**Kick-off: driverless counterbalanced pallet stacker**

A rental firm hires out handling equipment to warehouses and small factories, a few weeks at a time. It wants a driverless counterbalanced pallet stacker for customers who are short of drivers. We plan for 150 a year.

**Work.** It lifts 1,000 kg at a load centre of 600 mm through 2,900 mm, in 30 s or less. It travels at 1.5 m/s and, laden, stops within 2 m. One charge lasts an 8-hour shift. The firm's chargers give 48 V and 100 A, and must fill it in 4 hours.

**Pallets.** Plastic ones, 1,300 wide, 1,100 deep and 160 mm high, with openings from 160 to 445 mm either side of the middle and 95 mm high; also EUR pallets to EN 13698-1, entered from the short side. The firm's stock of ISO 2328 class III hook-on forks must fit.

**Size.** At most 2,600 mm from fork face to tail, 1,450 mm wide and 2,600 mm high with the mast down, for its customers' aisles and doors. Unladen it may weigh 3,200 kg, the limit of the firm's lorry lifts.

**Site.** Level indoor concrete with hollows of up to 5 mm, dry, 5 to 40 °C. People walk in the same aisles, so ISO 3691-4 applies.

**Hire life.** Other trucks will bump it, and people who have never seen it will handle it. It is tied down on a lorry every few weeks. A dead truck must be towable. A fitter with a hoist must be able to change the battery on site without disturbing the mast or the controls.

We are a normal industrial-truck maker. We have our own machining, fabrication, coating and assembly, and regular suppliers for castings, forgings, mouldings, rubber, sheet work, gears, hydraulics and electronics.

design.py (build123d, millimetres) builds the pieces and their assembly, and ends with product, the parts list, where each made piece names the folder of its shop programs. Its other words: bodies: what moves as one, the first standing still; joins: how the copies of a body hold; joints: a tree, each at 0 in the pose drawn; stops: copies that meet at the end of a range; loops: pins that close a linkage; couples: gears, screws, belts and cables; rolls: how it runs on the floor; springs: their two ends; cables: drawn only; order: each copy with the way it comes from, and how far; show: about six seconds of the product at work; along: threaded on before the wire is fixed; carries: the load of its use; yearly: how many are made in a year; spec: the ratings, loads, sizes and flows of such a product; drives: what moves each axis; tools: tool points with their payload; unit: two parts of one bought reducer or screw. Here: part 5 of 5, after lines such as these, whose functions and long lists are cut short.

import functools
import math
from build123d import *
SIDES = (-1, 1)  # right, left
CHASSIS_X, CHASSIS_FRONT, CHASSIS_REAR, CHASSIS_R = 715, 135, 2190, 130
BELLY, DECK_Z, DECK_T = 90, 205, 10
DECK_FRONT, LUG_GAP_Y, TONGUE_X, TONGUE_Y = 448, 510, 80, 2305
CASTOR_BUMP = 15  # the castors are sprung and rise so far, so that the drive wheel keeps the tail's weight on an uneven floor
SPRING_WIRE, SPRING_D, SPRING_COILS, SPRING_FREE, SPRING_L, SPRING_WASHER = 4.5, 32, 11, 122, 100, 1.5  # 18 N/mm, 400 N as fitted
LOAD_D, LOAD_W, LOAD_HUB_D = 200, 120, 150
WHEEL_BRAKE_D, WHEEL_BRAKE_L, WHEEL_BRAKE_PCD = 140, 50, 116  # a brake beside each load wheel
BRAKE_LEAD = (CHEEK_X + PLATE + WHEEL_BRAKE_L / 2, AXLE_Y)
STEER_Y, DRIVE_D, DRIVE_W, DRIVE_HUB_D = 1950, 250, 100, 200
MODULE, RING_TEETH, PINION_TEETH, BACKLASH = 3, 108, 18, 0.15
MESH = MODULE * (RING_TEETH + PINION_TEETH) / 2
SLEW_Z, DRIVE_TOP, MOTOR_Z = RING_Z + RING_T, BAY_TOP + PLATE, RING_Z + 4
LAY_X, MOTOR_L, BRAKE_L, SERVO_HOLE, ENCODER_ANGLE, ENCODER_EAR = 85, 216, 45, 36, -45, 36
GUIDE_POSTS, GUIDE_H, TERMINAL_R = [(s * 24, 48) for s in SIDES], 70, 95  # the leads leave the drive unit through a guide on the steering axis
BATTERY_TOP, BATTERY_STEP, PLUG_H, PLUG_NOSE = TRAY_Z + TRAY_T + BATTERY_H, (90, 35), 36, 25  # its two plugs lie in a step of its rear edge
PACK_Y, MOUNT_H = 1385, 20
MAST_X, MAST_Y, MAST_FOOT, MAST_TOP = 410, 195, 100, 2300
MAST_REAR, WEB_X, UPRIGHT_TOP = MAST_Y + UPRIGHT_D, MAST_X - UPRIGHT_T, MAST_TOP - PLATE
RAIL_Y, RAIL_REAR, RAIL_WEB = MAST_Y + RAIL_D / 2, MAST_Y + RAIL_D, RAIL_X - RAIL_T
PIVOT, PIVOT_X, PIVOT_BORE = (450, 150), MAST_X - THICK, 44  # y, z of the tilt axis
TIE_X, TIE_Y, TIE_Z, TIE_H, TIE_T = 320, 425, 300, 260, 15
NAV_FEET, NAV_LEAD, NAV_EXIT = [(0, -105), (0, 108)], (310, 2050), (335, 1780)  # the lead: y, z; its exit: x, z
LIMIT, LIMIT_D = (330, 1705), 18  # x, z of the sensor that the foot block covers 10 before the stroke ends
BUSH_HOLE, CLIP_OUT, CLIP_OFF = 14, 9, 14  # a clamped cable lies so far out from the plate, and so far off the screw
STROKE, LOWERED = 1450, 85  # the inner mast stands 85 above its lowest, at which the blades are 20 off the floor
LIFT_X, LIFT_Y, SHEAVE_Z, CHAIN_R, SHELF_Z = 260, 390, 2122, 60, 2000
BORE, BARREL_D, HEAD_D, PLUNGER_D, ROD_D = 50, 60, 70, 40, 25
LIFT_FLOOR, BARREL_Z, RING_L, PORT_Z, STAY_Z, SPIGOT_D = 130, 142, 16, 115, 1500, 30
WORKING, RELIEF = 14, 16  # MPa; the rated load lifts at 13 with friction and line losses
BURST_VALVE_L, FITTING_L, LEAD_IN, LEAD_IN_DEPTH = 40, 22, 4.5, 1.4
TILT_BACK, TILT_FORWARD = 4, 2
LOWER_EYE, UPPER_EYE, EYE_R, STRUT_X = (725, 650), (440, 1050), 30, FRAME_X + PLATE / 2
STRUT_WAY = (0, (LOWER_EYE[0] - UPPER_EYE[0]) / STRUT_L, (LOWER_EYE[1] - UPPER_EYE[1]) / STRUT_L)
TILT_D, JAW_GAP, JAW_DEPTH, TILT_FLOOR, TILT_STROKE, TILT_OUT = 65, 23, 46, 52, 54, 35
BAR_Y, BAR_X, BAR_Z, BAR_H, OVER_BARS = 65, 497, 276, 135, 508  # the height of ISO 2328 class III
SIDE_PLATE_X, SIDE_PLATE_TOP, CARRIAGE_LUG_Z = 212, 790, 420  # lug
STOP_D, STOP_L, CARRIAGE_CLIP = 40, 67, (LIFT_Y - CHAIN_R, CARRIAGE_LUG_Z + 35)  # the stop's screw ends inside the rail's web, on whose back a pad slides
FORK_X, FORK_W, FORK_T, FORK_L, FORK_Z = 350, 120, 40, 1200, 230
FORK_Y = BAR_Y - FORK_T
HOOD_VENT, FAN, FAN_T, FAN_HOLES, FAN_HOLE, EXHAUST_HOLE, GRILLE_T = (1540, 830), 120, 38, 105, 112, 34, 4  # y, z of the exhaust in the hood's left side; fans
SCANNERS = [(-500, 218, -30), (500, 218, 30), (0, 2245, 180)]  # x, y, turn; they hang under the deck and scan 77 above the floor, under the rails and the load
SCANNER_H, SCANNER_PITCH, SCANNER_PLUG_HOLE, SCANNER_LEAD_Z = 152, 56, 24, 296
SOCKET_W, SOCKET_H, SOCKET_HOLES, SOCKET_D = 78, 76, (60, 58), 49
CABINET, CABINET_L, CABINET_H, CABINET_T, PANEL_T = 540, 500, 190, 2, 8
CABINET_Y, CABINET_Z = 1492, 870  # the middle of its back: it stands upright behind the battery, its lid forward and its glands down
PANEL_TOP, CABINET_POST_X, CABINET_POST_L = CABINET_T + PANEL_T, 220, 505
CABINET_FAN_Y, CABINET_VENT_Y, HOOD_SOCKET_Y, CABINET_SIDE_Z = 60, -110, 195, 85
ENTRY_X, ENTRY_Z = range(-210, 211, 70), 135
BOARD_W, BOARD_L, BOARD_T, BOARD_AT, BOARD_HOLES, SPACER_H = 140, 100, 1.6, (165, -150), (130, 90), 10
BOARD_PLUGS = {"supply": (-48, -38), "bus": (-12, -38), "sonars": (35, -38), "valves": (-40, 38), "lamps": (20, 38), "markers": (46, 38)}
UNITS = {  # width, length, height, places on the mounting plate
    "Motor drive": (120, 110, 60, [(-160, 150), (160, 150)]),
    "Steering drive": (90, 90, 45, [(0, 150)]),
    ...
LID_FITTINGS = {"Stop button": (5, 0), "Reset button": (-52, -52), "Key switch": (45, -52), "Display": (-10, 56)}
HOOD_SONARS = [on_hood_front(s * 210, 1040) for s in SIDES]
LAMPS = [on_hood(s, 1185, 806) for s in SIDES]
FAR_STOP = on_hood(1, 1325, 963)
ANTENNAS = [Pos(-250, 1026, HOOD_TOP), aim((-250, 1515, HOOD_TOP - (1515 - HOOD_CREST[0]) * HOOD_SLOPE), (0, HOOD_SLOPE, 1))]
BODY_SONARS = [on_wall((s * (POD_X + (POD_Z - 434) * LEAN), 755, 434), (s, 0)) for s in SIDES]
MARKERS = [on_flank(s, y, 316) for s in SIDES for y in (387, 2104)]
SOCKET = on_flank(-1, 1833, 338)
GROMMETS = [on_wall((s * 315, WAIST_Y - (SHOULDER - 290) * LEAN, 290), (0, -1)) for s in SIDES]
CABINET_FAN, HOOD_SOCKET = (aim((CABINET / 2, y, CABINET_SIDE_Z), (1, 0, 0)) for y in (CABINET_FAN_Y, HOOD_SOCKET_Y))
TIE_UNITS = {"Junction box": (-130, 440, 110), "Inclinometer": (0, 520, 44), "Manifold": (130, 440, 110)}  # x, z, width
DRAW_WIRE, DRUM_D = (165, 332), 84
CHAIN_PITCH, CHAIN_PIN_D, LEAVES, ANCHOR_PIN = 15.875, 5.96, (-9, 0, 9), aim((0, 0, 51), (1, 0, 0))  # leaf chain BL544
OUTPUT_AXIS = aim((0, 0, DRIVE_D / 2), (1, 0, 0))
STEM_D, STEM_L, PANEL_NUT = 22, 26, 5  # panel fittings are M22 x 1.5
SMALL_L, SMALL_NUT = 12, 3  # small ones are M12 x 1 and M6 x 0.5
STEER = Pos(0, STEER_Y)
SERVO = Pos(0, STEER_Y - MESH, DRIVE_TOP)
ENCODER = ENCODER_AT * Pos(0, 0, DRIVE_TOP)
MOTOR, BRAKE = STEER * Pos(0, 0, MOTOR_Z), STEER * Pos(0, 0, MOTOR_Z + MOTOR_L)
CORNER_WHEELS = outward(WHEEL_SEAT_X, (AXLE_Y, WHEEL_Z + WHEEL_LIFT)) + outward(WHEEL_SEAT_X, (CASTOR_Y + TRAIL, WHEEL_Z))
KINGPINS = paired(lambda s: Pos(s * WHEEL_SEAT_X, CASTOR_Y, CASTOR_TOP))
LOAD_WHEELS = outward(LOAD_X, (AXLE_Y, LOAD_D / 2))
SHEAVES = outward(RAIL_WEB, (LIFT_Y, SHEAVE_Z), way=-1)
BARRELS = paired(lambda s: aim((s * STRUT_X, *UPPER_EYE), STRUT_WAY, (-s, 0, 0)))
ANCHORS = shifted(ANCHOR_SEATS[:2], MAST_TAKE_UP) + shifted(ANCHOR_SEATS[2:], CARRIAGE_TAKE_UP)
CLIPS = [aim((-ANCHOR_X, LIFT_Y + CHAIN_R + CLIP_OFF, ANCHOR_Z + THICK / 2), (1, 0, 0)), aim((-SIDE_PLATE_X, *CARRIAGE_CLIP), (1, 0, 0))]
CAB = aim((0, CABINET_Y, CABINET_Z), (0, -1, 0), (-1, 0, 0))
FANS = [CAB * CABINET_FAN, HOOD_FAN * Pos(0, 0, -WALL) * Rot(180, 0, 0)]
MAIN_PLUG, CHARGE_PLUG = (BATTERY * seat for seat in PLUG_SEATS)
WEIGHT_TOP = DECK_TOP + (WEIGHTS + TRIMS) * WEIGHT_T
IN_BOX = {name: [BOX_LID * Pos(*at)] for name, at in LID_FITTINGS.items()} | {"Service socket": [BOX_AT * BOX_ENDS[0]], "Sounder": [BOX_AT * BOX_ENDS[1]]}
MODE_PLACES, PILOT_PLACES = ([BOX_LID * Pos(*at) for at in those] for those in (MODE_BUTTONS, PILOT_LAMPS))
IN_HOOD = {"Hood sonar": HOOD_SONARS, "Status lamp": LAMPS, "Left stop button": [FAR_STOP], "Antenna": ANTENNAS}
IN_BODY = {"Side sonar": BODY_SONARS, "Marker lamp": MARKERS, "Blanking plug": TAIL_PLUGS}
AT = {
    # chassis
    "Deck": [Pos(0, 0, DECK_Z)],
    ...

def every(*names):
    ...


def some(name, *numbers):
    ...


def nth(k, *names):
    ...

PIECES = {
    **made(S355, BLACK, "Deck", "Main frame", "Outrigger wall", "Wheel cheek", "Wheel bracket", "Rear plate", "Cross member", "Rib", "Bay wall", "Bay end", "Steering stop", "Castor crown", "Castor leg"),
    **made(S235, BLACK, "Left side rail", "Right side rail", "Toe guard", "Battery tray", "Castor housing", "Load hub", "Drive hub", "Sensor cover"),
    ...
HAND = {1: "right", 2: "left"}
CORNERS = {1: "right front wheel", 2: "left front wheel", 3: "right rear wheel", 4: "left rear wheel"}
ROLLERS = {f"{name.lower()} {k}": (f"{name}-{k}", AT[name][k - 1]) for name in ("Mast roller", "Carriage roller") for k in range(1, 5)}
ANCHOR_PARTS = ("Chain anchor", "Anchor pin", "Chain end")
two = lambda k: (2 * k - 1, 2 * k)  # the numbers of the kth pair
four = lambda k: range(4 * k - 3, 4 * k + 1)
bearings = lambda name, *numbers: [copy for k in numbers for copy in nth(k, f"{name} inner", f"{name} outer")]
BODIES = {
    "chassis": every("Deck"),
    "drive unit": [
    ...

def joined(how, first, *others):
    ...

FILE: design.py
def side_joins(k):
    """The joins that the right (1) and the left (2) side each have."""
    rail, upright = f"{HAND[k].title()} side rail-1", f"{HAND[k].title()} upright-1"
    ribs, own = some("Rib", 3 * k - 2, 3 * k - 1, 3 * k), lambda name: f"{name}-{k}"
    return [
        *joined("weld", own("Main frame"), *every("Cross member", "Rear plate"), *ribs),
        *joined("weld", rail, own("Outrigger wall"), "Rear plate-1", *ribs),
        *joined("weld", ribs[0], *nth(k, "Outrigger wall", "Wheel bracket")),
        *joined("weld", own("Wheel cheek"), "Cross member-1"),
        *joined("weld", own("Bay wall"), "Cross member-2", "Rear plate-1", "Bay end-1"),
        *joined("weld", own("Wheel bracket"), own("Wheel stub"), own("Toe guard")),
        *joined("weld", own("Castor leg"), own("Castor crown"), *nth(k + 2, "Wheel stub", "Toe guard")),
        *joined("weld", own("Top tube"), *every("Cross tube"), f"Post-{k + 2}"),
        *joined("weld", own("Cabinet post"), "Cross tube-2"),
        *joined("crimp", own("Cabinet post"), *some("Post rivet nut", *two(k))),
        *joined("crimp", own("Top tube"), *every("Rivet nut")[6 * k - 6 : 6 * k]),
        *[[f"Side bracket-{n}", f"Bracket nut-{n}", "weld"] for n in two(k)],
        *joined("weld", own("Front bracket"), f"Bracket nut-{k + 4}"),
        *joined("weld", own("Post"), "Cross tube-1", own("Post foot")),
        *joined("weld", f"Post-{k + 2}", f"Post foot-{k + 2}"),
        *joined("weld", upright, "Foot plate-1", "Head tie-1", *nth(k, "Pivot lug", "Tilt lug", "Tie ear", "Anchor arm")),
        *joined("weld", own("Tie ear"), "Mast tie-1"),
        *joined("weld", own("Anchor arm"), *nth(k, "Anchor back", "Anchor lug")),
        *joined("weld", own("Anchor back"), own("Anchor lug")),
        *joined("weld", own("Head block"), *nth(k, "Mast cap", "Roller stub")),
        *joined("weld", own("Lift barrel"), *nth(k, "Barrel foot", "Barrel head", "Barrel stay")),
        *joined("weld", own("Inner rail"), "Bottom tie-1", *nth(k, "Guide strip", "Foot block", "Head cheek")),
        *joined("weld", own("Foot block"), f"Roller stub-{k + 2}"),
        *joined("weld", own("Head cheek"), "Top tie-1", own("Shelf"), f"Roller stub-{k + 8}"),
        *joined("weld", own("Side plate"), "Upper bar-1", "Lower bar-1", own("Chain lug"), *some("Roller stub", *two(k + 2))),
        *joined("press", own("Pivot lug"), own("Pivot bush")),
        *joined("press", own("Tilt lug"), own("Strut bush")),
        *joined("press", own("Main frame"), f"Strut bush-{k + 2}"),
        *joined("press", own("Castor housing"), own("Kingpin bush")),
        *joined("press", own("Load hub"), *some("Load bearing outer", *two(k))),
        *joined("press", own("Chain wheel"), own("Chain bearing outer")),
        *joined("press", own("Lift gland"), own("Plunger wiper")),
        *joined("press", own("Tilt gland"), own("Rod wiper")),
        *joined("glue", own("Load hub"), own("Load tyre")),
        *joined("glue", "Lower body-1", own("Hazard strip")),
    ]


JOINS = [
    *joined("weld", "Deck-1", *every("Main frame", "Outrigger wall", "Wheel cheek", "Wheel bracket", "Left side rail", "Right side rail", "Rear plate", "Cross member", "Rib", "Bay wall", "Battery tray", "Weld nut")),
    *joined("weld", "Bay wall-1", "Steering stop-1"),
    *joined("weld", "Hoop-1", *every("Crossbar", "Backrest bar", "Backrest lug")),
    *joined("weld", "Crossbar-1", *every("Backrest bar")),
    *joined("glue", "Drive hub-1", "Drive tyre-1"),
    *joined("glue", "Hood-1", "Rating plate-1"),
    *joined("press", "Control box-1", *every("Box insert")),  # melted in
    *joined("press", "Cabinet-1", *every("Clinch nut")),
    *joined("press", "Right upright-1", *every("Cable bush")),
    *joined("press", "Deck-1", *every("Deck bush")),
    *joined("press", "Battery-1", *every("Main plug", "Charge plug")),  # their sprung contacts grip
    *joined("press", "Slewing outer-1", *every("Slewing dowel")),
    *joined("snap", "Cable guide-1", "Guide grommet-1"),
    *joined("press", "Traction rotor-1", "Input pinion-1"),  # keyed, with the fit that its makers give it
    *joined("snap", "Lower body-1", *every("Grommet", "Scanner grommet")),
    *side_joins(1),
    *side_joins(2),
    *[join for k in CORNERS for join in joined("glue", f"Corner hub-{k}", f"Corner tyre-{k}") + joined("press", f"Corner hub-{k}", f"Hub cap-{k}", *some("Wheel bearing outer", *two(k)))],
]

X, Y, Z = Vector(1, 0, 0), Vector(0, 1, 0), Vector(0, 0, 1)
listed = lambda vector: [round(value, 4) + 0.0 for value in vector]


def joint(kind, name, on, moves, at, axis, travel=None):
    return {"name": name, "type": kind, "on": on, "moves": moves or name, "at": listed(at), "axis": listed(axis), **({"range": travel} if travel else {})}


def hinge(name, on, place, axis, moves=None, travel=None):
    return joint("hinge", name, on, moves, place.position, axis, travel)


LIFT_RANGE = [-LOWERED, STROKE - LOWERED]
ROLLER_SEATS = ["outer mast"] * 2 + ["inner mast"] * 2 + ["carriage"] * 4
JOINTS = [
    hinge("steer", "chassis", STEER * Pos(0, 0, SLEW_Z), Z, "drive unit", [-90, 90]),
    hinge("traction", "drive unit", STEER * OUTPUT_AXIS, X, "drive wheel"),
    hinge("lay shaft", "drive unit", STEER * Pos(LAY_X, 0, DRIVE_D), Z),
    hinge("traction rotor", "drive unit", MOTOR, Z),
    hinge("steering pinion", "chassis", SERVO, Z),
    hinge("encoder pinion", "chassis", ENCODER, Z),
    *[hinge(f"{hand} load wheel", "chassis", LOAD_WHEELS[k - 1], X) for k, hand in HAND.items()],
    *[joint("turn-slide", f"{hand} castor", "chassis", None, KINGPINS[k - 1].position, Z, [0, CASTOR_BUMP]) for k, hand in HAND.items()],
    *[hinge(name, f"{HAND[k - 2]} castor" if k > 2 else "chassis", CORNER_WHEELS[k - 1], X) for k, name in CORNERS.items()],
    hinge("tilt", "chassis", Pos(0, *PIVOT), X, "outer mast", [-TILT_BACK, TILT_FORWARD]),
    joint("slide", "lift", "outer mast", "inner mast", (0, LIFT_Y, SHELF_Z), Z, LIFT_RANGE),
    joint("slide", "carriage", "inner mast", "carriage", (0, RAIL_Y, CARRIAGE_LUG_Z), Z, LIFT_RANGE),
    *[hinge(name, seat, place, X) for (name, (_, place)), seat in zip(ROLLERS.items(), ROLLER_SEATS)],
    *[hinge(f"{hand} chain wheel", "inner mast", SHEAVES[k - 1], X) for k, hand in HAND.items()],
    *[hinge(f"{hand} tilt barrel", "outer mast", BARRELS[k - 1], X) for k, hand in HAND.items()],
    *[joint("slide", f"{hand} tilt rod", f"{hand} tilt barrel", None, BARRELS[k - 1].position, STRUT_WAY, [-TILT_OUT, TILT_STROKE - TILT_OUT]) for k, hand in HAND.items()],
]


# ---- Order of assembly


def put(copies, way=Z, travel=100, *then):
    """Copies that come from one side; then holds the moves further out."""
    if then:
        return [{"put": copies, "path": [listed(move) for move in (way * travel, *then)]}]
    return [{"put": copies, "from": listed(way), "travel": travel}]


def singly(copies, way=Z, travel=100):
    return [step for copy in copies for step in put([copy], way, travel)]


def axis_of(copy):
    name, number = copy.rsplit("-", 1)
    return Plane(AT[name][int(number) - 1]).z_dir


def fit(copies, travel=100, way=1):
    """Copies that come along their own axes: screws, nuts, bushes, rings."""
    sides = {}
    for copy in copies:
        sides.setdefault(tuple(listed(axis_of(copy) * way)), []).append(copy)
    return [step for side, those in sides.items() for step in put(those, Vector(side), travel)]


def group(name, steps, way=Z, travel=100, *then):
    return [{"group": name, "steps": steps}, *put([f"@{name}"], way, travel, *then)]


def first(*copies):
    return [{"put": list(copies)}]


def corner_wheel(k):
    out, (inboard, outboard) = axis_of(f"Corner hub-{k}"), two(k)
    wheel = first(f"Corner hub-{k}") + put(nth(k, "Corner tyre"), out) + put(bearings("Wheel bearing", inboard), -out) + fit(nth(k, "Bearing spacer")) + put(bearings("Wheel bearing", outboard), out)
    return group(CORNERS[k], wheel, out, 120) + fit(nth(k, "Wheel circlip")) + fit(nth(k, "Hub cap"))


def running_gear(k):
    out, (inboard, outboard) = axis_of(f"Load hub-{k}"), two(k)
    load = [
        *first(f"Load hub-{k}"), *put(nth(k, "Load tyre"), out, 150), *put(bearings("Load bearing", inboard), -out), *put(bearings("Load bearing", outboard), out),
        *fit(some("Axle spacer", *two(k))), *put(nth(k, "Wheel brake rotor"), -out), *fit(some("Rotor screw", *four(k))), *put(nth(k, "Wheel brake"), -out),
    ]
    castor = first(f"Castor crown-{k}") + put(nth(k, "Castor leg"), -Z) + put(nth(k + 2, "Toe guard"), -Z) + fit(nth(k + 2, "Wheel stub")) + corner_wheel(k + 2) + fit(nth(k, "Castor spring")) + fit(nth(k, "Thrust washer"))
    return [
        *group(f"{HAND[k]} load wheel", load, -Z, 200),
        *put(nth(k, "Load axle"), -out, 235, -Z * 120),
        *fit(some("Wheel brake screw", 3 * k - 2, 3 * k - 1, 3 * k), 60),
        *put(nth(k, "Keeper"), Z, 8, -out * 40),
        *fit(some("Keeper screw", *two(k)), 40),
        *corner_wheel(k),
        *group(f"{HAND[k]} castor housing", first(f"Castor housing-{k}") + put(nth(k, "Kingpin bush"), -Z), -Z, 250),
        *fit(some("Castor screw", *four(k)), 160),
        *group(f"{HAND[k]} castor", castor, -Z, 250),
        *fit(nth(k, "Droop screw"), 160),
    ]


def roller(name, k, stub):
    return put(nth(k, f"{name} inner", name), axis_of(f"{name}-{k}"), 60) + fit(nth(stub, "Roller circlip"), 40)


def pads(*numbers):
    return fit(some("Pad shim", *numbers), 60) + fit(some("Slide pad", *numbers), 60) + fit(some("Pad sleeve", *numbers), 80) + fit(some("Pad screw", *numbers), 80)


def chain_anchor(k):
    upper, lower = some("Anchor nut", *two(k))
    return group(f"chain anchor {k}", first(*nth(k, *ANCHOR_PARTS)) + put([upper], -Z), Z, 76, X * -120 * SIDES[k - 1] if k in HAND else Y * 200) + fit([lower], 60) + fit(nth(k, "Anchor lock nut"), 60)


def chain_wheel(k):
    out = axis_of(f"Chain wheel-{k}")
    wheel = first(f"Chain wheel-{k}") + put(bearings("Chain bearing", k), -out) + put(nth(k, "Chain circlip"), -out)
    return group(f"{HAND[k]} chain wheel", wheel, out) + fit(nth(k + 8, "Roller circlip"))


def battery_clamps():
    return [step for k in HAND for step in group(f"battery clamp {k}", first(f"Battery clamp-{k}") + fit(some("Clamp pad", *two(k)), 30), Z, 220)]


def hood_brackets():
    pairs = zip(every("Side bracket", "Front bracket"), every("Bracket nut"))
    return [step for k, (bracket, weld_nut) in enumerate(pairs, 1) for step in group(f"hood bracket {k}", first(bracket) + fit([weld_nut], 30), Z, 220)]


def sealed_gland(name, k, ring_number, *seals):
    rings = fit(nth(ring_number, "Backup ring"), 40, -1) + fit(nth(ring_number, "Gland ring"), 40, -1)
    return first(f"{name}-{k}") + rings + [step for seal in seals for step in fit(nth(k, seal), 40)]


def lift_cylinder(k):
    plunger = first(f"Plunger-{k}") + put(nth(k, "Stop ring"), -Z) + fit(nth(k, "Stop ring screw"))
    return group(f"{HAND[k]} lift cylinder", [
        *first(f"Lift barrel-{k}"), *put(nth(k, "Barrel foot"), -Z), *put(nth(k, "Barrel head")), *put(nth(k, "Barrel stay"), Y),
        *group(f"{HAND[k]} plunger", plunger, Z, 1500),
        *group(f"{HAND[k]} lift gland", sealed_gland("Lift gland", k, k, "Plunger seal", "Plunger wiper"), Z, 450),
        *fit(nth(k, "Burst valve", "Bleed valve")), *fit(nth(k, "Lift fitting")),
    ], Z, 25, X * -120 * SIDES[k - 1], -Y * 300)


def tilt_cylinder(k):
    way = Vector(STRUT_WAY)
    sealed_rod = first(f"Tilt rod-{k}") + fit(nth(k, "Rod ring"), 40, -1)
    rod = first(f"Piston-{k}") + fit(nth(k, "Piston ring"), 40) + group(f"{HAND[k]} sealed rod", sealed_rod, way)
    return group(f"{HAND[k]} tilt cylinder", [
        *first(f"Tilt barrel-{k}"),
        *group(f"{HAND[k]} tilt rod", rod, way, 150),
        *group(f"{HAND[k]} tilt gland", sealed_gland("Tilt gland", k, k + 2, "Rod seal", "Rod wiper"), way, 350),
        *put(nth(k, "Clevis"), way), *fit(nth(k, "Rod lock screw") + some("Tilt fitting", *two(k))),
    ], X.cross(way), 500)


def mast_head(k):
    return group(f"{HAND[k]} mast head", first(f"Head block-{k}") + put(nth(k, "Mast cap")) + fit(nth(k, "Roller stub")) + roller("Mast roller", k, k) + pads(*two(k)), Z, 250)


CHASSIS = [
    *first("Deck-1"), *put(every("Main frame"), -Z, 700), *put(every("Cross member"), -Z, 200), *put(every("Rear plate"), -Z, 200), *put(every("Bay wall"), -Z, 350),
    *put(every("Wheel cheek", "Outrigger wall", "Wheel bracket", "Battery tray"), -Z, 200), *put(every("Rib", "Weld nut") + some("Toe guard", 1, 2), -Z, 200), *put(every("Left side rail", "Right side rail"), -Z, 200),
    *put(every("Steering stop", "Bay end"), Z, 450), *fit(some("Wheel stub", 1, 2), 120), *fit(some("Strut bush", 3, 4), 300), *fit(every("Deck bush")),
]
DRIVE_UNIT = [
    *first(*every("Gearbox", "Input pinion", "Lay shaft", "Output shaft", "Output bearing", "Output seal")),
    *group("drive wheel", first("Drive hub-1") + put(every("Drive tyre"), -X, 120), -X, 200), *fit(every("Wheel screw"), 200),
    *put(every("Ring gear")), *group("slewing bearing", first(*every("Slewing outer", "Slewing inner")) + fit(every("Slewing dowel"))), *fit(every("Ring screw")),
    *put(every("Drive plate")), *fit(every("Slewing screw")),
    *put(every("Traction motor", "Traction stator", "Traction rotor"), Z, 200), *fit(every("Motor screw"), 320),
    *put(every("Brake", "Brake disc")), *fit(every("Brake screw")), *put(every("Motor encoder")), *fit(every("Motor encoder screw")),
    *fit(every("Guide spacer")), *put(every("Cable guide")), *fit(every("Guide screw", "Guide grommet")),
    *put(every("Steering motor", "Steering shaft"), Z, 320), *fit(every("Servo screw"), 260), *put(every("Steering pinion"), -Z, 350), *fit(every("Pinion washer"), 320), *fit(every("Pinion screw"), 320),
    *put(every("Steering encoder", "Encoder shaft"), Z, 320), *fit(every("Encoder screw"), 260), *put(every("Encoder pinion"), -Z, 350), *fit(every("Set screw"), 150),
    *fit(every("Guard spacer"), 320), *put(["Gear guard-1"], -X, 250), *put(["Gear guard-2"], X, 250), *fit(every("Guard screw"), 300),
]
SUBFRAME = [
    *first(*every("Top tube")), *put(every("Cross tube")), *put(every("Cabinet post")), *put(every("Post"), -Z), *put(every("Post foot"), -Z), *fit(every("Rivet nut", "Post rivet nut"), 40),
]
CONTROLS = [
    *first("Cabinet-1"), *fit(every("Clinch nut"), 30), *fit(["Fan-1"]), *fit(every("Fan screw"), 30), *put(every("Mounting plate"), -Y, 220),
    *fit(every("Cable gland")), *put(every("Hood socket", "Hood plug"), -X), *fit(every("Gland nut"), 30),
    *put(every(*UNITS, "Board spacer"), -Y, 220), *fit(every("Unit screw"), 220), *put(every("IO board"), -Y, 220), *fit(every("Board screw"), 220),
]
LOWER_BODY = [
    *first("Lower body-1"), *fit(every(*list(IN_BODY)[1:], "Charge socket", "Hazard strip", "Grommet", "Scanner grommet"), 60), *fit(every("Socket screw"), 40), *fit(every("Socket nut"), 40),
    *[step for k in HAND for step in put(nth(k, "Side sonar", "Side sonar face"), axis_of(f"Side sonar-{k}"))], *fit(every("Body fitting nut"), 40),
]
CONTROL_LID = first("Control lid-1") + fit(every(*LID_FITTINGS, "Mode button", "Pilot lamp"), 60) + fit(some("Box fitting nut", 1, 2, 3, 4) + some("Small nut", 1, 2) + every("Pilot nut"), 40)
HOOD = [
    *first("Hood-1"), *fit(every(*list(IN_HOOD)[1:], "Handle", "Rating plate", "Fan grille") + ["Fan-2"], 60), *fit(every("Grille screw"), 40),
    *[step for k in HAND for step in put(nth(k, "Hood sonar", "Hood sonar face"), axis_of(f"Hood sonar-{k}"))], *fit(every("Hood fitting nut", "Handle screw"), 40),
    *group("control box", first("Control box-1") + fit(every("Box insert", "Service socket", "Sounder", "Box vent"), 60) + fit(some("Box fitting nut", 5, 6) + ["Small nut-3"], 30), axis_of("Control box-1")),
    *fit(every("Box screw")), *fit(every("Box nut"), 40), *group("control lid", CONTROL_LID, axis_of("Control lid-1")), *fit(every("Control lid screw")),
]
INNER_MAST = [
    *first("Bottom tie-1"), *put(every("Inner rail")), *put(every("Foot block"), -Z, 200), *put(every("Guide strip"), -Y), *put(every("Head cheek"), Y), *put(every("Top tie", "Shelf"), Y, 150),
    *fit(some("Roller stub", 3, 4, 9, 10)), *roller("Mast roller", 3, 3), *roller("Mast roller", 4, 4), *pads(5, 6),
]
CARRIAGE = [
    *first(*every("Side plate")), *put(every("Upper bar", "Lower bar"), -Y), *put(every("Chain lug"), Y), *fit(some("Roller stub", 5, 6, 7, 8)),
    *[step for k in range(1, 5) for step in roller("Carriage roller", k, k + 4)], *pads(7, 8, 9, 10),
    *chain_anchor(3), *chain_anchor(4), *put(every("Camera"), -Z), *fit(every("Camera screw")), *fit(["Cable clamp-2", "Wire end-1"]), *fit(["Cable clamp screw-2"]),
]
MAST = [
    *first("Foot plate-1"), *put(every("Left upright", "Right upright")), *put(every("Pivot lug", "Tilt lug", "Tie ear", "Anchor arm"), Y), *put(every("Mast tie", "Head tie", "Anchor lug"), Y), *put(every("Anchor back"), Y),
    *fit(every("Pivot bush"), 60, -1), *fit(some("Strut bush", 1, 2)),
    *lift_cylinder(1), *lift_cylinder(2), *fit(every("Foot washer")), *fit(every("Foot screw", "Stay screw")),
    *put(every("Draw wire"), Z, 20, -Y * 200), *fit(every("Draw wire screw")), *put(every(*TIE_UNITS), Y), *fit(every("Tie screw", "Limit sensor", "Cable bush")),
    *group("inner mast", INNER_MAST, Z, 2200), *fit(every("Plunger screw"), 60), *mast_head(1), *mast_head(2), *fit(every("Head screw")),
    *group("carriage", CARRIAGE, Z, 2150), *fit(every("Carriage stop"), 60), *fit(every("Stop screw")),
    *chain_wheel(1), *chain_wheel(2), *chain_anchor(1), *chain_anchor(2), *fit(["Cable clamp-1"]), *fit(["Cable clamp screw-1"]),
    *fit(every("Navigation sensor")), *fit(every("Sensor screw")), *fit(every("Sensor cover"), 100, -1), *fit(every("Cover screw")),
]
BACKREST = first("Hoop-1") + put(every("Crossbar", "Backrest lug"), Y, 150) + put(every("Backrest bar"), Y, 150)

ORDER = [
    *CHASSIS, *running_gear(1), *running_gear(2),
    *group("drive unit", DRIVE_UNIT, Z, 750), *fit(every("Drive screw"), 350),
    *singly(every("Counterweight", "Trim weight"), Z, 500), *fit(every("Weight washer"), 200), *fit(every("Weight bolt"), 550),
    *put(every("Pack mount"), Z, 500), *put(every("Valve block", "Pump motor", "Oil tank"), Z, 500), *fit(every("Pack screw"), 500),
    *group("subframe", SUBFRAME, Z, 500), *fit(every("Post screw"), 450),
    *group("lower body", LOWER_BODY, Z, 950),
    *group("cabinet", CONTROLS, Z, 600), *fit(every("Cabinet screw"), 220), *put(every("Cabinet lid"), -Y), *fit(every("Lid screw")),
    *put(every("Battery", "Main plug", "Charge plug"), Z, 1100), *battery_clamps(), *hood_brackets(), *fit(every("Clamp screw", "Bracket screw", "Front bracket screw"), 220),
    *put(every("Scanner"), -Z, 200), *fit(every("Scanner screw"), 200), *put(every("Scanner cover", "Buffer"), Z, 600), *fit(every("Scanner cover washer"), 200), *fit(every("Scanner cover screw"), 200),
    *group("mast", MAST, -Y, 450), *put(every("Pivot shim"), Y, 30, -Z * 200),
    *[step for k in HAND for step in put(nth(k, "Pivot pin"), -axis_of(f"Pivot pin-{k}"), 80, -Z * 150) + put(nth(k + 2, "Keeper"), -Y, 20, -Z * 150)], *fit(some("Keeper screw", 5, 6, 7, 8), 40),
    *tilt_cylinder(1), *tilt_cylinder(2), *fit(every("Strut pin"), 300, -1), *fit(every("Strut circlip"), 150),
    *put(["Fork-1"], -X, 400), *put(["Fork-2"], X, 400), *fit(every("Fork latch")),
    *group("backrest", BACKREST, Z, 2150), *fit(every("Backrest screw")),
    *group("hood", HOOD, Z, 600), *fit(every("Hood screw")), *put(every("Pallet"), -Y, 1250),
]


# ---- Cables, hoses and chains


def run(d, *route, finish="black rubber"):
    """Straight runs with rounded corners; a body's name among the corners says what carries those after it."""
    body, points = "chassis", []
    for item in route:
        if isinstance(item, str):
            body = item
        else:
            points.append((body, Vector(item)))
    ways = [(b - a).normalized() for (_, a), (_, b) in zip(points, points[1:])]
    through = [(*points[0], ways[0])]
    for (body, corner), before, after in zip(points[1:], ways, ways[1:]):
        lead = 3.3 * d * math.tan(math.radians(before.get_angle(after)) / 2)
        through += [(body, corner - before * lead, before), (body, corner + after * lead, after)]
    through.append((*points[-1], ways[-1]))
    return {"d": d, "finish": finish, "through": [[body, listed(point), listed(way)] for body, point, way in through]}


def over_wheel(d, x, tail, front, finish="black rubber"):
    """From the outer mast, over a chain wheel, down to the carriage."""
    arc = [(math.cos(a), math.sin(a)) for a in (k * math.pi / 4 for k in range(5))]
    wheel = [["inner mast", listed((x, LIFT_Y + CHAIN_R * c, SHEAVE_Z + CHAIN_R * s)), listed((0, -s, c))] for c, s in arc]
    return {"d": d, "finish": finish, "through": [*tail, *wheel, *front]}


def chain(k):
    tail, front = (listed((anchor * ANCHOR_PIN).position + Z * CHAIN_PITCH) for anchor in (ANCHORS[k - 1], ANCHORS[k + 1]))
    return over_wheel(15, tail[0], [["outer mast", tail, [0, 0, 1]]], [["carriage", front, [0, 0, -1]]], "blackened steel")


def terminal(name, dx=0, dy=0, k=1):
    """On top of a unit, in the cabinet's own coordinates."""
    x, y = UNITS[name][3][k - 1]
    return Vector(x + dx, y + dy, PANEL_TOP + UNITS[name][2])


def plug(name, dx=0):
    x, y = BOARD_PLUGS[name]
    return Vector(BOARD_AT[0] + x + dx, BOARD_AT[1] + y, PANEL_TOP + SPACER_H + BOARD_T + 10)


def in_cabinet(*points):
    return [(CAB * Pos(point)).position for point in points]


def link(d, start, end, rise=0, finish="black rubber"):
    """A loop between two terminals."""
    z = max(start.Z, end.Z) + 3.5 * d + rise
    return run(d, *in_cabinet(start, (start.X, start.Y, z), (end.X, end.Y, z), end), finish=finish)

def out_of(start, gland, seat=None, z=None):
    """From a terminal, and down through a gland to z; seat is the angle at which it lies round the gland's bore."""
    x, out = ENTRY_X[gland - 1], ENTRY_Z
    if seat is not None:
        x, out = x + 7.5 * math.cos(math.radians(seat)), out + 7.5 * math.sin(math.radians(seat))
    jog = [(x, 205, out)] if abs(start.X - x) > 0.1 else []
    return [*in_cabinet(start, (start.X, start.Y, out), *jog), Vector(-x, CABINET_Y - out, z or LOOM_Z)]


def along_side(d, start, side, lane, *end):
    """Over the counterweight, under the subframe and down into the side bay."""
    y, x = 1516 + 9 * lane, side * (450 + 11 * lane)
    way = out_of(start, 4 - 2 * side, 72 * lane if lane < 5 else None)
    return run(d, *way, (side * (160 - 9 * lane), y, LOOM_Z), (x, y, LOOM_Z), (x, 1440, 480), (x, 1440, 250 + 8 * lane), *end)


def to_drive_unit(d, way, side, seat, *end, finish="black rubber"):
    """Aft beside the motors, up into the tail block, over in a free arch, and down through the guide on the steering axis."""
    dx, dy = seat
    x, y, top = side * 210 + dx, STEER_Y + dy, 735
    return run(d, *way, (x, 1660, LOOM_Z), (x, y, LOOM_Z), (x, y, top), (dx, y, top), "drive unit", *[(ex, STEER_Y + ey, z) for ex, ey, z in end], finish=finish)


def stem(place, lead=25, length=STEM_L):
    """The way to the back of a panel fitting."""
    return [(place * Pos(0, 0, -length - z)).position for z in (lead, 0)]


def to_hood_socket(d, start, seat, over=105):
    x, y, z = HOOD_SOCKET.position + Vector(0, 8 * math.cos(math.radians(seat)), 8 * math.sin(math.radians(seat)))
    return run(d, *in_cabinet(start, (start.X, start.Y, over), (235, 60, over), (235, y, z), (x - 10, y, z)))


def from_hood_plug(d, seat, *end):
    """Forward in a slack loop, which lets the hood rise far enough for a hand to reach the plug."""
    x, y, z = (CAB * HOOD_SOCKET * Rot(0, 0, seat) * Pos(8 * bool(seat), 0, 56)).position
    lane = x - 40 + y - (CABINET_Y - CABINET_SIDE_Z)
    return run(d, (x, y, z), (lane, y, z), (lane, 950, z), (lane, 950, z + 220), *end)


def side_cables(k):
    s, index = SIDES[k - 1], k - 1
    (x, y, _), port, (front, rear) = SCANNERS[index], GROMMETS[index].position, MARKERS[2 * index : 2 * k]
    brake = (s * BRAKE_LEAD[0], BRAKE_LEAD[1])
    return [
        along_side(6, terminal("Safety controller", -s * 30, 30), s, 0, (s * 450, 600, 250), (x, 400, SCANNER_LEAD_Z), (x, y, SCANNER_LEAD_Z), (x, y, DECK_Z + 55)),
        along_side(4, plug("sonars", -s * 6), s, 1, (s * 480, 755, 268), (s * 480, 755, 433), stem(BODY_SONARS[index])[1]),
        along_side(4, plug("markers", -s * 3), s, 2, (s * 530, 387, 266), (s * 530, 387, 313), stem(front)[1]),
        along_side(5, terminal("Safety controller", -s * 30, 10), s, 3, (port.X, 1170, port.Z + 16), (port.X, 635, port.Z + 16), (*brake, 260), (*brake, (LOAD_D + WHEEL_BRAKE_D) / 2)),
        run(3, stem(front)[1] + Y * 6, stem(front, 14)[0] + Y * 6, (s * 588, 480, 280), (s * 588, 1950, 280), (s * 579, 2050, 315), stem(rear, 1)[0]),
    ]


def charge_lead(way, finish, d=11, inboard=0):
    """From the socket, forward under the sill, and up to the battery's charge plug."""
    start, end = (SOCKET * Pos(SOCKET_D / 2 - 1, way * 7, -30 - inboard)).position, (CHARGE_PLUG * Pos(way * 14, 38, PLUG_H / 2)).position
    x, z = inboard - 572, 320 + way * 7
    return run(d, start, (start.X, 1760, start.Z), (x, 1640, z), (x, end.Y, z), (-410, end.Y, z + 30), (-410, end.Y, end.Z), end, finish=finish)


def hoses():
    """Lift, tilt forward and tilt back from the valves to the manifold, and from there to the cylinders."""
    port, (x, z, _), rear = GROMMETS[1].position, TIE_UNITS["Manifold"], TIE_Y + TIE_T
    feeds = [
        run(12, (28, PACK_Y + dy, 425), (28, PACK_Y + dy, 470), (port.X + dx, PACK_Y + dy, 470), (port.X + dx, 1150, port.Z + dz), (port.X + dx, 590, port.Z + dz), "outer mast", (x + dy * 0.7, 560, z), (x + dy * 0.7, rear + 50, z))
        for dy, dx, dz in ((-45, -12, 4), (0, 0, -8), (45, 12, 4))
    ]
    tip = lambda name, k, lead: (AT[name][k - 1] * Pos(0, 0, (FITTING_L if "Lift" in name else BURST_VALVE_L) + lead)).position
    lifts = [
        run(12, "outer mast", (x + s * 25, rear + 25, z - 45), (x + s * 25, rear + 25, 265), (s * 70, LIFT_Y, 225), tip("Lift fitting", k, 98), tip("Lift fitting", k, 0))
        for k, s in enumerate(SIDES, 1)
    ]
    tilts = [
        run(8, "outer mast", (x - 50 + 20 * k, rear + 25, z + 45), (x - 50 + 20 * k, rear + 25, 600 + 15 * k), f"{HAND[(k + 1) // 2]} tilt barrel", tip("Tilt fitting", k, 60), tip("Tilt fitting", k, 0))
        for k in range(1, 5)
    ]
    return feeds + lifts + tilts


RED, ORANGE = "#b0281e rubber", "#d86a1c rubber"
JUNCTION, LOOM_Z, GUIDE_Z = Vector(-130, TIE_Y + TIE_T + 25, 495), WEIGHT_TOP + 14, MOTOR_Z + MOTOR_L + BRAKE_L + 38
POLES = [(MAIN_PLUG * Pos(s * 7.5, 38, PLUG_H / 2)).position for s in SIDES]
BATTERY_SIGNAL = (MAIN_PLUG * Pos(0, 38, PLUG_H / 2 + 10)).position
FAN_FUSE, UNDER_LID = terminal("Branch fuses", -20, -10), CABINET_H - 12
CABLE_X, BOX_HUB = 53 - RAIL_WEB, stem(IN_BOX["Stop button"][0], 16)
TAIL_CLIP, FRONT_CLIP = ((clip * Pos(-CLIP_OFF, 0, CLIP_OUT)).position for clip in CLIPS)

# 48 V rail: the battery (300 Ah, 300 A peak) feeds, by its main plug and 25 mm2 leads, the main fuse (160 A) and, through two contactors in series,
#   motor drive 1 (pump motor, 75 A), motor drive 2 (traction motor, 55 A, 110 A peak, three 16 mm2 leads) and, by a 30 A fuse, the steering drive (servo, 10 A, 25 A peak).
#   Ahead of the contactors, a 5 A fuse feeds the three drives' logic supplies, from which they charge their capacitors before the contactors close.
#   The charge socket (100 A) goes by two 25 mm2 leads and its pilot's lead to the battery's charge plug, behind which lies its 125 A fuse.
# 24 V rail: the converter (15 A, short-circuit proof), fed after the main fuse by a 10 A fuse, supplies the computer, the safety controller, the I/O board and, by a 2 A fuse, both fans (0.3 A each).
# Safety controller: reads both stop buttons, the reset and mode buttons and the key switch, three scanners, the motor encoder, the steering encoder and the draw wire.
#   By speed, steering angle and fork height it switches the scanners' fields, and holds the truck to 0.3 m/s with the forks above 500 or the wheel steered past 30 degrees.
#   From the main plug it gets the charge pilot, which bars travel while the charger is plugged in, and the battery's CAN, which it passes on to the computer.
#   It drives the sounder, the pilot lamps, both contactor coils, the valves' supply and, on the DC side against varistors, the motor's brake (1.3 A) and both wheel brakes (1.5 A each):
#   a stop takes the power from every motor, the valves and the brakes. It passes the two encoders' signals on to their drives.
# I/O board: switches four valve coils (1 A each) and, from the supply that a stop leaves on, the status lamps and each side's marker lamps; it reads four sonars.
# Computer: CAN to the drives and the I/O board; two antennas; the mast loom (24 V, CAN, Ethernet) to the junction box,
#   and from there to the navigation sensor, camera, inclinometer and limit sensor. It finds the truck's place from the three scanners' contours,
#   which it gets through the safety controller; the navigation sensor only reads the markers on the rack beside it.
# All that the hood carries comes apart from the cabinet at the hood plug.
CABLES = [
    chain(1), chain(2), *hoses(),
    # 48 V
    run(11, *out_of(terminal("Main fuse", -18), 3, 180, POLES[1].Z), POLES[1], finish=RED),
    run(11, *out_of(terminal("Motor drive", 45, -45), 3, 0, POLES[0].Z), POLES[0]),
    link(11, terminal("Main fuse", 14, 6), terminal("Contactor", -10, 6), finish=RED),
    link(11, terminal("Contactor", 14), terminal("Contactor", -8, -15, 2), finish=RED),
    link(11, terminal("Contactor", -10, 18, 2), terminal("Motor drive", 20, -40), finish=RED),
    link(11, terminal("Contactor", 14, 18, 2), terminal("Motor drive", -15, -40, 2), finish=RED),
    link(11, terminal("Motor drive", 45, -25), terminal("Motor drive", -45, -25, 2)),
    link(6, terminal("Contactor", -18, -22, 2), terminal("Branch fuses", 0, -10), 25, RED),
    link(6, terminal("Branch fuses", -20, 8), terminal("Steering drive", -30, -30), 85, RED),
    link(6, terminal("Motor drive", 45, 5), terminal("Steering drive", -30, 5)),
    link(5, terminal("Main fuse", 18, -10), terminal("Branch fuses", 18, 8), finish=RED),
    link(5, terminal("Branch fuses", 20, -10), terminal("Converter", -45, -20), 75, RED),
    link(5, terminal("Motor drive", 20, -45, 2), terminal("Converter", 20, 20)),
    link(4, terminal("Branch fuses", 5, 8), terminal("Motor drive", -35, -45), 60, RED),
    link(4, terminal("Motor drive", 50, 22), terminal("Steering drive", -30, 20), finish=RED),
    link(4, terminal("Steering drive", 30, 20), terminal("Motor drive", -50, 22, 2), finish=RED),
    charge_lead(1, RED), charge_lead(-1, "black rubber"), charge_lead(0, "black rubber", 4, 9),
    run(4, *out_of(terminal("Safety controller", -38, 20), 3, 90, BATTERY_SIGNAL.Z), BATTERY_SIGNAL),
    # motors, brake, encoders, valves
    *[
        to_drive_unit(9, out_of(terminal("Motor drive", 42 + 12 * k, -12 - 12 * k, 2), 7, 90 + 120 * k), -1, (-10 * k, -10 * k), (-10 * k, -10 * k, GUIDE_Z), (-10 * k, TERMINAL_R, GUIDE_Z), (-10 * k, TERMINAL_R, MOTOR_Z + 200), finish=ORANGE)
        for k in (-1, 0, 1)
    ],
    run(18, *out_of(terminal("Motor drive", -50), 1, z=530), (210, 1485, 530), (210, 1485, 410), (210, PACK_Y + 24, 410), finish=ORANGE),
    run(9, *out_of(terminal("Steering drive", 0, 20), 4), (0, STEER_Y - MESH - 46, LOOM_Z + 3), finish=ORANGE),
    run(5, *out_of(terminal("Safety controller", -30, -20), 4, 250), (40, 1560, LOOM_Z), ENCODER.position + Z * (LOOM_Z - DRIVE_TOP), ENCODER.position + Z * 55),
    to_drive_unit(5, out_of(terminal("Safety controller", -20, 20), 4, 205), 1, (12, -8), (12, -8, GUIDE_Z + 8), (50, -8, GUIDE_Z + 8), (50, -8, MOTOR_Z + MOTOR_L + BRAKE_L)),
    to_drive_unit(5, out_of(terminal("Safety controller", -10, 0), 4, 160), 1, (2, -16), (2, -16, GUIDE_Z - 10)),
    *[run(3, *out_of(plug("valves", 5 * k - 7), 4, 60 - 30 * k, 545 - 6 * k), (-24, PACK_Y - 51 + 34 * k, 500 - 6 * k), (-24, PACK_Y - 51 + 34 * k, 460)) for k in range(4)],
    # 24 V and signals in the cabinet
    link(5, terminal("Converter", -45, 0), terminal("Computer", 50, 40), 25),
    link(5, terminal("Converter", -25, -20), terminal("Safety controller", 35, -10)),
    link(5, terminal("Safety controller", 35, -30), plug("supply")),
    link(4, terminal("Computer", 60, -45), plug("bus"), 25),
    link(4, terminal("Computer", 60, 0), terminal("Safety controller", -35, -10)),
    *[link(4, terminal("Safety controller", 15 * k - 35, 38), terminal("Contactor", 15, -22, k)) for k in HAND],
    link(4, terminal("Computer", -20, 45), terminal("Motor drive", -15, -45)),
    link(4, terminal("Motor drive", 50, 40), terminal("Steering drive", -30, 35)),
    link(4, terminal("Steering drive", 30, 35), terminal("Motor drive", -50, 40, 2)),
    link(4, terminal("Safety controller", 0, 38), terminal("Motor drive", -30, 10, 2), 15),
    link(4, terminal("Safety controller", 10, 38), terminal("Steering drive", 30, -30), 25),
    link(5, terminal("Converter", -25, 20), terminal("Branch fuses", -8, 8), 90),
    run(3, *in_cabinet(FAN_FUSE, (FAN_FUSE.X, FAN_FUSE.Y, UNDER_LID), (195, 30, UNDER_LID), (195, 30, CABINET_SIDE_Z), (235, CABINET_FAN_Y, CABINET_SIDE_Z), (CABINET_FAN * Pos(0, 0, 4)).position)),
    # lower body
    *side_cables(1), *side_cables(2),
    run(
        6, *out_of(terminal("Safety controller", 0, 20), 5), (-150, 1660, LOOM_Z), (-150, 2090, LOOM_Z), (-150, 2122, 400), (-150, 2126, SCANNER_LEAD_Z), (0, 2126, SCANNER_LEAD_Z),
        (*SCANNERS[2][:2], SCANNER_LEAD_Z), (*SCANNERS[2][:2], DECK_Z + 55),
    ),
    # hood
    to_hood_socket(7, terminal("Safety controller", 15, -30), 0), to_hood_socket(4, plug("lamps"), 72), to_hood_socket(4, plug("sonars", 14), 144),
    to_hood_socket(4, terminal("Computer", -50, 20), 216), to_hood_socket(3, FAN_FUSE + X * 8, 288, UNDER_LID - 5),
    from_hood_plug(9, 0, (-340, 1325, 958), BOX_HUB[1]),
    *[run(2, BOX_HUB[1], BOX_HUB[0], *stem(places[0], 16)) for name, places in IN_BOX.items() if name != "Stop button"],
    *[run(3, BOX_HUB[1], BOX_HUB[0], *stem(place, STEM_L + 16 - SMALL_L, SMALL_L)) for place in MODE_PLACES + PILOT_PLACES],
    from_hood_plug(4, 45, (0, 1000, 1150), (330, 1100, 1050), *stem(FAR_STOP, 50)),
    from_hood_plug(4, 90, *stem(LAMPS[0], 60)), from_hood_plug(4, 135, (0, 990, 1160), (340, 1060, 1050), *stem(LAMPS[1], 40)),
    from_hood_plug(4, 180, *stem(HOOD_SONARS[0], 60)), from_hood_plug(4, 225, (0, 980, 1140), *stem(HOOD_SONARS[1], 60)),
    from_hood_plug(4, 270, *stem(ANTENNAS[0], 60)), from_hood_plug(4, 315, (-330, 1300, 1130), (-320, 1506, 1134), stem(ANTENNAS[1], 2)[0]),
    from_hood_plug(3, 360, (0, 1010, 1170), (345, 1150, 1050), (345, 1500, 930), (FANS[1] * Pos(0, 0, FAN_T + 25)).position, (FANS[1] * Pos(0, 0, FAN_T)).position),
    # mast
    along_side(9, terminal("Computer", 10, 20), -1, 4, (-320, 1150, 290), (GROMMETS[0].position.X, 580, 290), "outer mast", (-130, 560, 430), (-130, TIE_Y + TIE_T + 50, 430)),
    along_side(5, terminal("Safety controller", 38, -20), -1, 5, (-325, 1140, 278), (GROMMETS[0].position.X, 580, 278), "outer mast", (-150, 550, 410), (-150, TIE_Y + TIE_T + 50, 410)),
    run(4, "outer mast", JUNCTION + X * 40, JUNCTION + Vector(40, 0, 80), (0, 452, 575), (0, 452, 542)),
    run(4, "outer mast", JUNCTION - Z * 110, JUNCTION - Z * 220, (60, 365, 250), (60, DRAW_WIRE[1], 144), (DRAW_WIRE[0] - DRUM_D / 2, DRAW_WIRE[1], 144)),
    run(4, "outer mast", JUNCTION + X * 20, JUNCTION + Vector(20, 0, 95), (320, 433, 590), (320, 433, LIMIT[1] - 60), (LIMIT[0], 445, LIMIT[1]), (LIMIT[0], MAST_REAR + 24, LIMIT[1])),
    run(6, "outer mast", JUNCTION - X * 40, JUNCTION + Vector(-40, 0, 95), (-320, 433, 600), (-320, 433, 1600), (-NAV_EXIT[0], 420, NAV_EXIT[1]), (-NAV_EXIT[0], 358, NAV_EXIT[1]), (-372, *NAV_LEAD), (-MAST_X, *NAV_LEAD)),
    over_wheel(
        8, CABLE_X,
        run(8, "outer mast", JUNCTION - X * 15, JUNCTION + Vector(-15, 0, 130), (TAIL_CLIP.X, TAIL_CLIP.Y, 800), TAIL_CLIP + Z * 25)["through"],
        run(8, "carriage", (CABLE_X, LIFT_Y - CHAIN_R, 620), (CABLE_X, LIFT_Y - CHAIN_R, 590), FRONT_CLIP + Z * 65, FRONT_CLIP - Z * 40, (-40, 150, BAR_Z - 16), (-40, BAR_Y + 28, BAR_Z - 16))["through"],
    ),
    run(1.5, "outer mast", (DRAW_WIRE[0] + DRUM_D / 2 - 4, DRAW_WIRE[1] - 2, MAST_FOOT + DRUM_D + 6), "carriage", (SIDE_PLATE_X - CLIP_OUT, CARRIAGE_CLIP[0], CARRIAGE_CLIP[1] - 4), finish="steel"),
]

PAYLOAD, LOAD_CENTRE = 1000, 600
LIFT_AREA = 2 * math.pi * PLUNGER_D**2 / 4
TILT_AREA = math.pi * (BORE**2 - ROD_D**2) / 4  # the rod side, which holds the load
product = {
    "name": "Driverless counterbalanced pallet stacker",
    "yearly": 150,
    "pieces": PIECES,
    "bodies": BODIES,
    "joins": JOINS,
    "joints": JOINTS,
    "stops": [
        {"joint": "lift", "at": LIFT_RANGE[0], "between": ["Stop ring-1", "Barrel foot-1"]},
        {"joint": "lift", "at": LIFT_RANGE[1], "between": ["Stop ring-1", "Lift gland-1"]},
        {"joint": "carriage", "at": LIFT_RANGE[0], "between": ["Side plate-1", "Bottom tie-1"]},
        {"joint": "carriage", "at": LIFT_RANGE[1], "between": ["Side plate-1", "Carriage stop-1"]},
        *[{"joint": f"{hand} castor.slide", "at": at, "between": nth(k, name, "Castor housing")} for k, hand in HAND.items() for at, name in ((0, "Droop screw"), (CASTOR_BUMP, "Castor crown"))],
    ],
    "springs": [
        {"copy": f"Castor spring-{k}", "from": ["chassis", listed(place.position + Z * SPRING_L)], "to": [f"{hand} castor", listed(place.position)]}
        for (k, hand), place in zip(HAND.items(), AT["Castor spring"])
    ],
    "loops": [{"between": [f"{hand} tilt rod", "chassis"], "at": [s * STRUT_X, *LOWER_EYE], "axis": [1, 0, 0]} for s, hand in zip(SIDES, HAND.values())],
    "couples": [
        {"follows": "steering pinion", "drive": "steer", "ratio": -RING_TEETH / PINION_TEETH, "between": ["Steering pinion-1", "Ring gear-1"]},
        {"follows": "encoder pinion", "drive": "steer", "ratio": -RING_TEETH / PINION_TEETH, "between": ["Encoder pinion-1", "Ring gear-1"]},
        {"follows": "lay shaft", "drive": "traction", "ratio": 6.5, "between": ["Lay shaft-1", "Output shaft-1"], "unit": True},
        {"follows": "traction rotor", "drive": "lay shaft", "ratio": -4, "between": ["Input pinion-1", "Lay shaft-1"], "unit": True},
        {"follows": "carriage", "drive": "lift", "ratio": 1, "cable": True},  # the two leaf chains
    ],
    "rolls": {
        "along": [0, -1, 0],
        "wheels": [["traction", "Drive tyre-1"], *[[f"{hand} load wheel", f"Load tyre-{k}"] for k, hand in HAND.items()], *[[name, f"Corner tyre-{k}"] for k, name in CORNERS.items() if k > 2]],  # the front corner wheels run clear of the floor
        "driven_by": "traction",
    },
    "drives": [
        {"joint": "traction", "by": ["Traction stator-1", "Traction rotor-1"], "rated": 195, "peak": 350, "speed": 690, "brake": True},
        {"joint": "steer", "by": ["Steering motor-1", "Steering shaft-1"], "rated": 200, "peak": 400, "speed": 45},
        # what holds tilt and lift without power is no brake, but the manifold's load-holding valves and the burst valve in each cylinder's port
        *[{"joint": f"{hand} tilt rod", "by": nth(k, "Tilt barrel", "Piston"), "rated": round(WORKING * TILT_AREA), "peak": round(RELIEF * TILT_AREA), "speed": 18, "brake": True} for k, hand in HAND.items()],
        {"joint": "lift", "by": ["Lift barrel-1", "Plunger-1"], "rated": round(WORKING * LIFT_AREA), "peak": round(RELIEF * LIFT_AREA), "speed": 60, "brake": True},  # both cylinders together
    ],
    "tools": [{"on": "Fork-1", "at": [0, FORK_Y - LOAD_CENTRE, FORK_Z], "payload_kg": PAYLOAD}],  # both forks share it
    "carries": [{"on": ["Pallet-1"], "newtons": 9.81 * PAYLOAD}],
    "cables": CABLES,
    "order": ORDER,
    "show": [
        {"move": {"lift": -48, "steer": 45}, "seconds": 0.8},
        {"move": {"lift": 60, "tilt": -TILT_BACK, "steer": -45}, "seconds": 1},
        {"move": {"steer": 0}, "seconds": 0.4},
        {"move": {"traction": 540}, "seconds": 1.4},
        {"move": {"lift": STROKE - LOWERED, "tilt": 0}, "seconds": 1.8},
        {"move": {"lift": 0, "traction": 0}, "seconds": 1.6},
    ],
    "spec": {
        "grams": 2890000,
        "size": [2 * CHASSIS_X, TONGUE_Y - FORK_Y + FORK_L, MAST_TOP],
        "volts": 48,
        "watts": 6000,
        "run_hours": 8,
        "flows": [{"of": "oil", "bar": 10 * WORKING, "in": [s * (LIFT_X - 48 - BURST_VALVE_L), LIFT_Y, PORT_Z], "out": [s * LIFT_X, LIFT_Y, LIFT_FLOOR + 20], "bore": 6} for s in SIDES],
        "loads": [{"in": "Lift barrel-1", "bar": 10 * RELIEF}, {"in": "Tilt barrel-1", "bar": 10 * RELIEF}, {"joint": "traction", "newton_metres": 350}, {"joint": "steer", "newton_metres": 200}],
    },
}
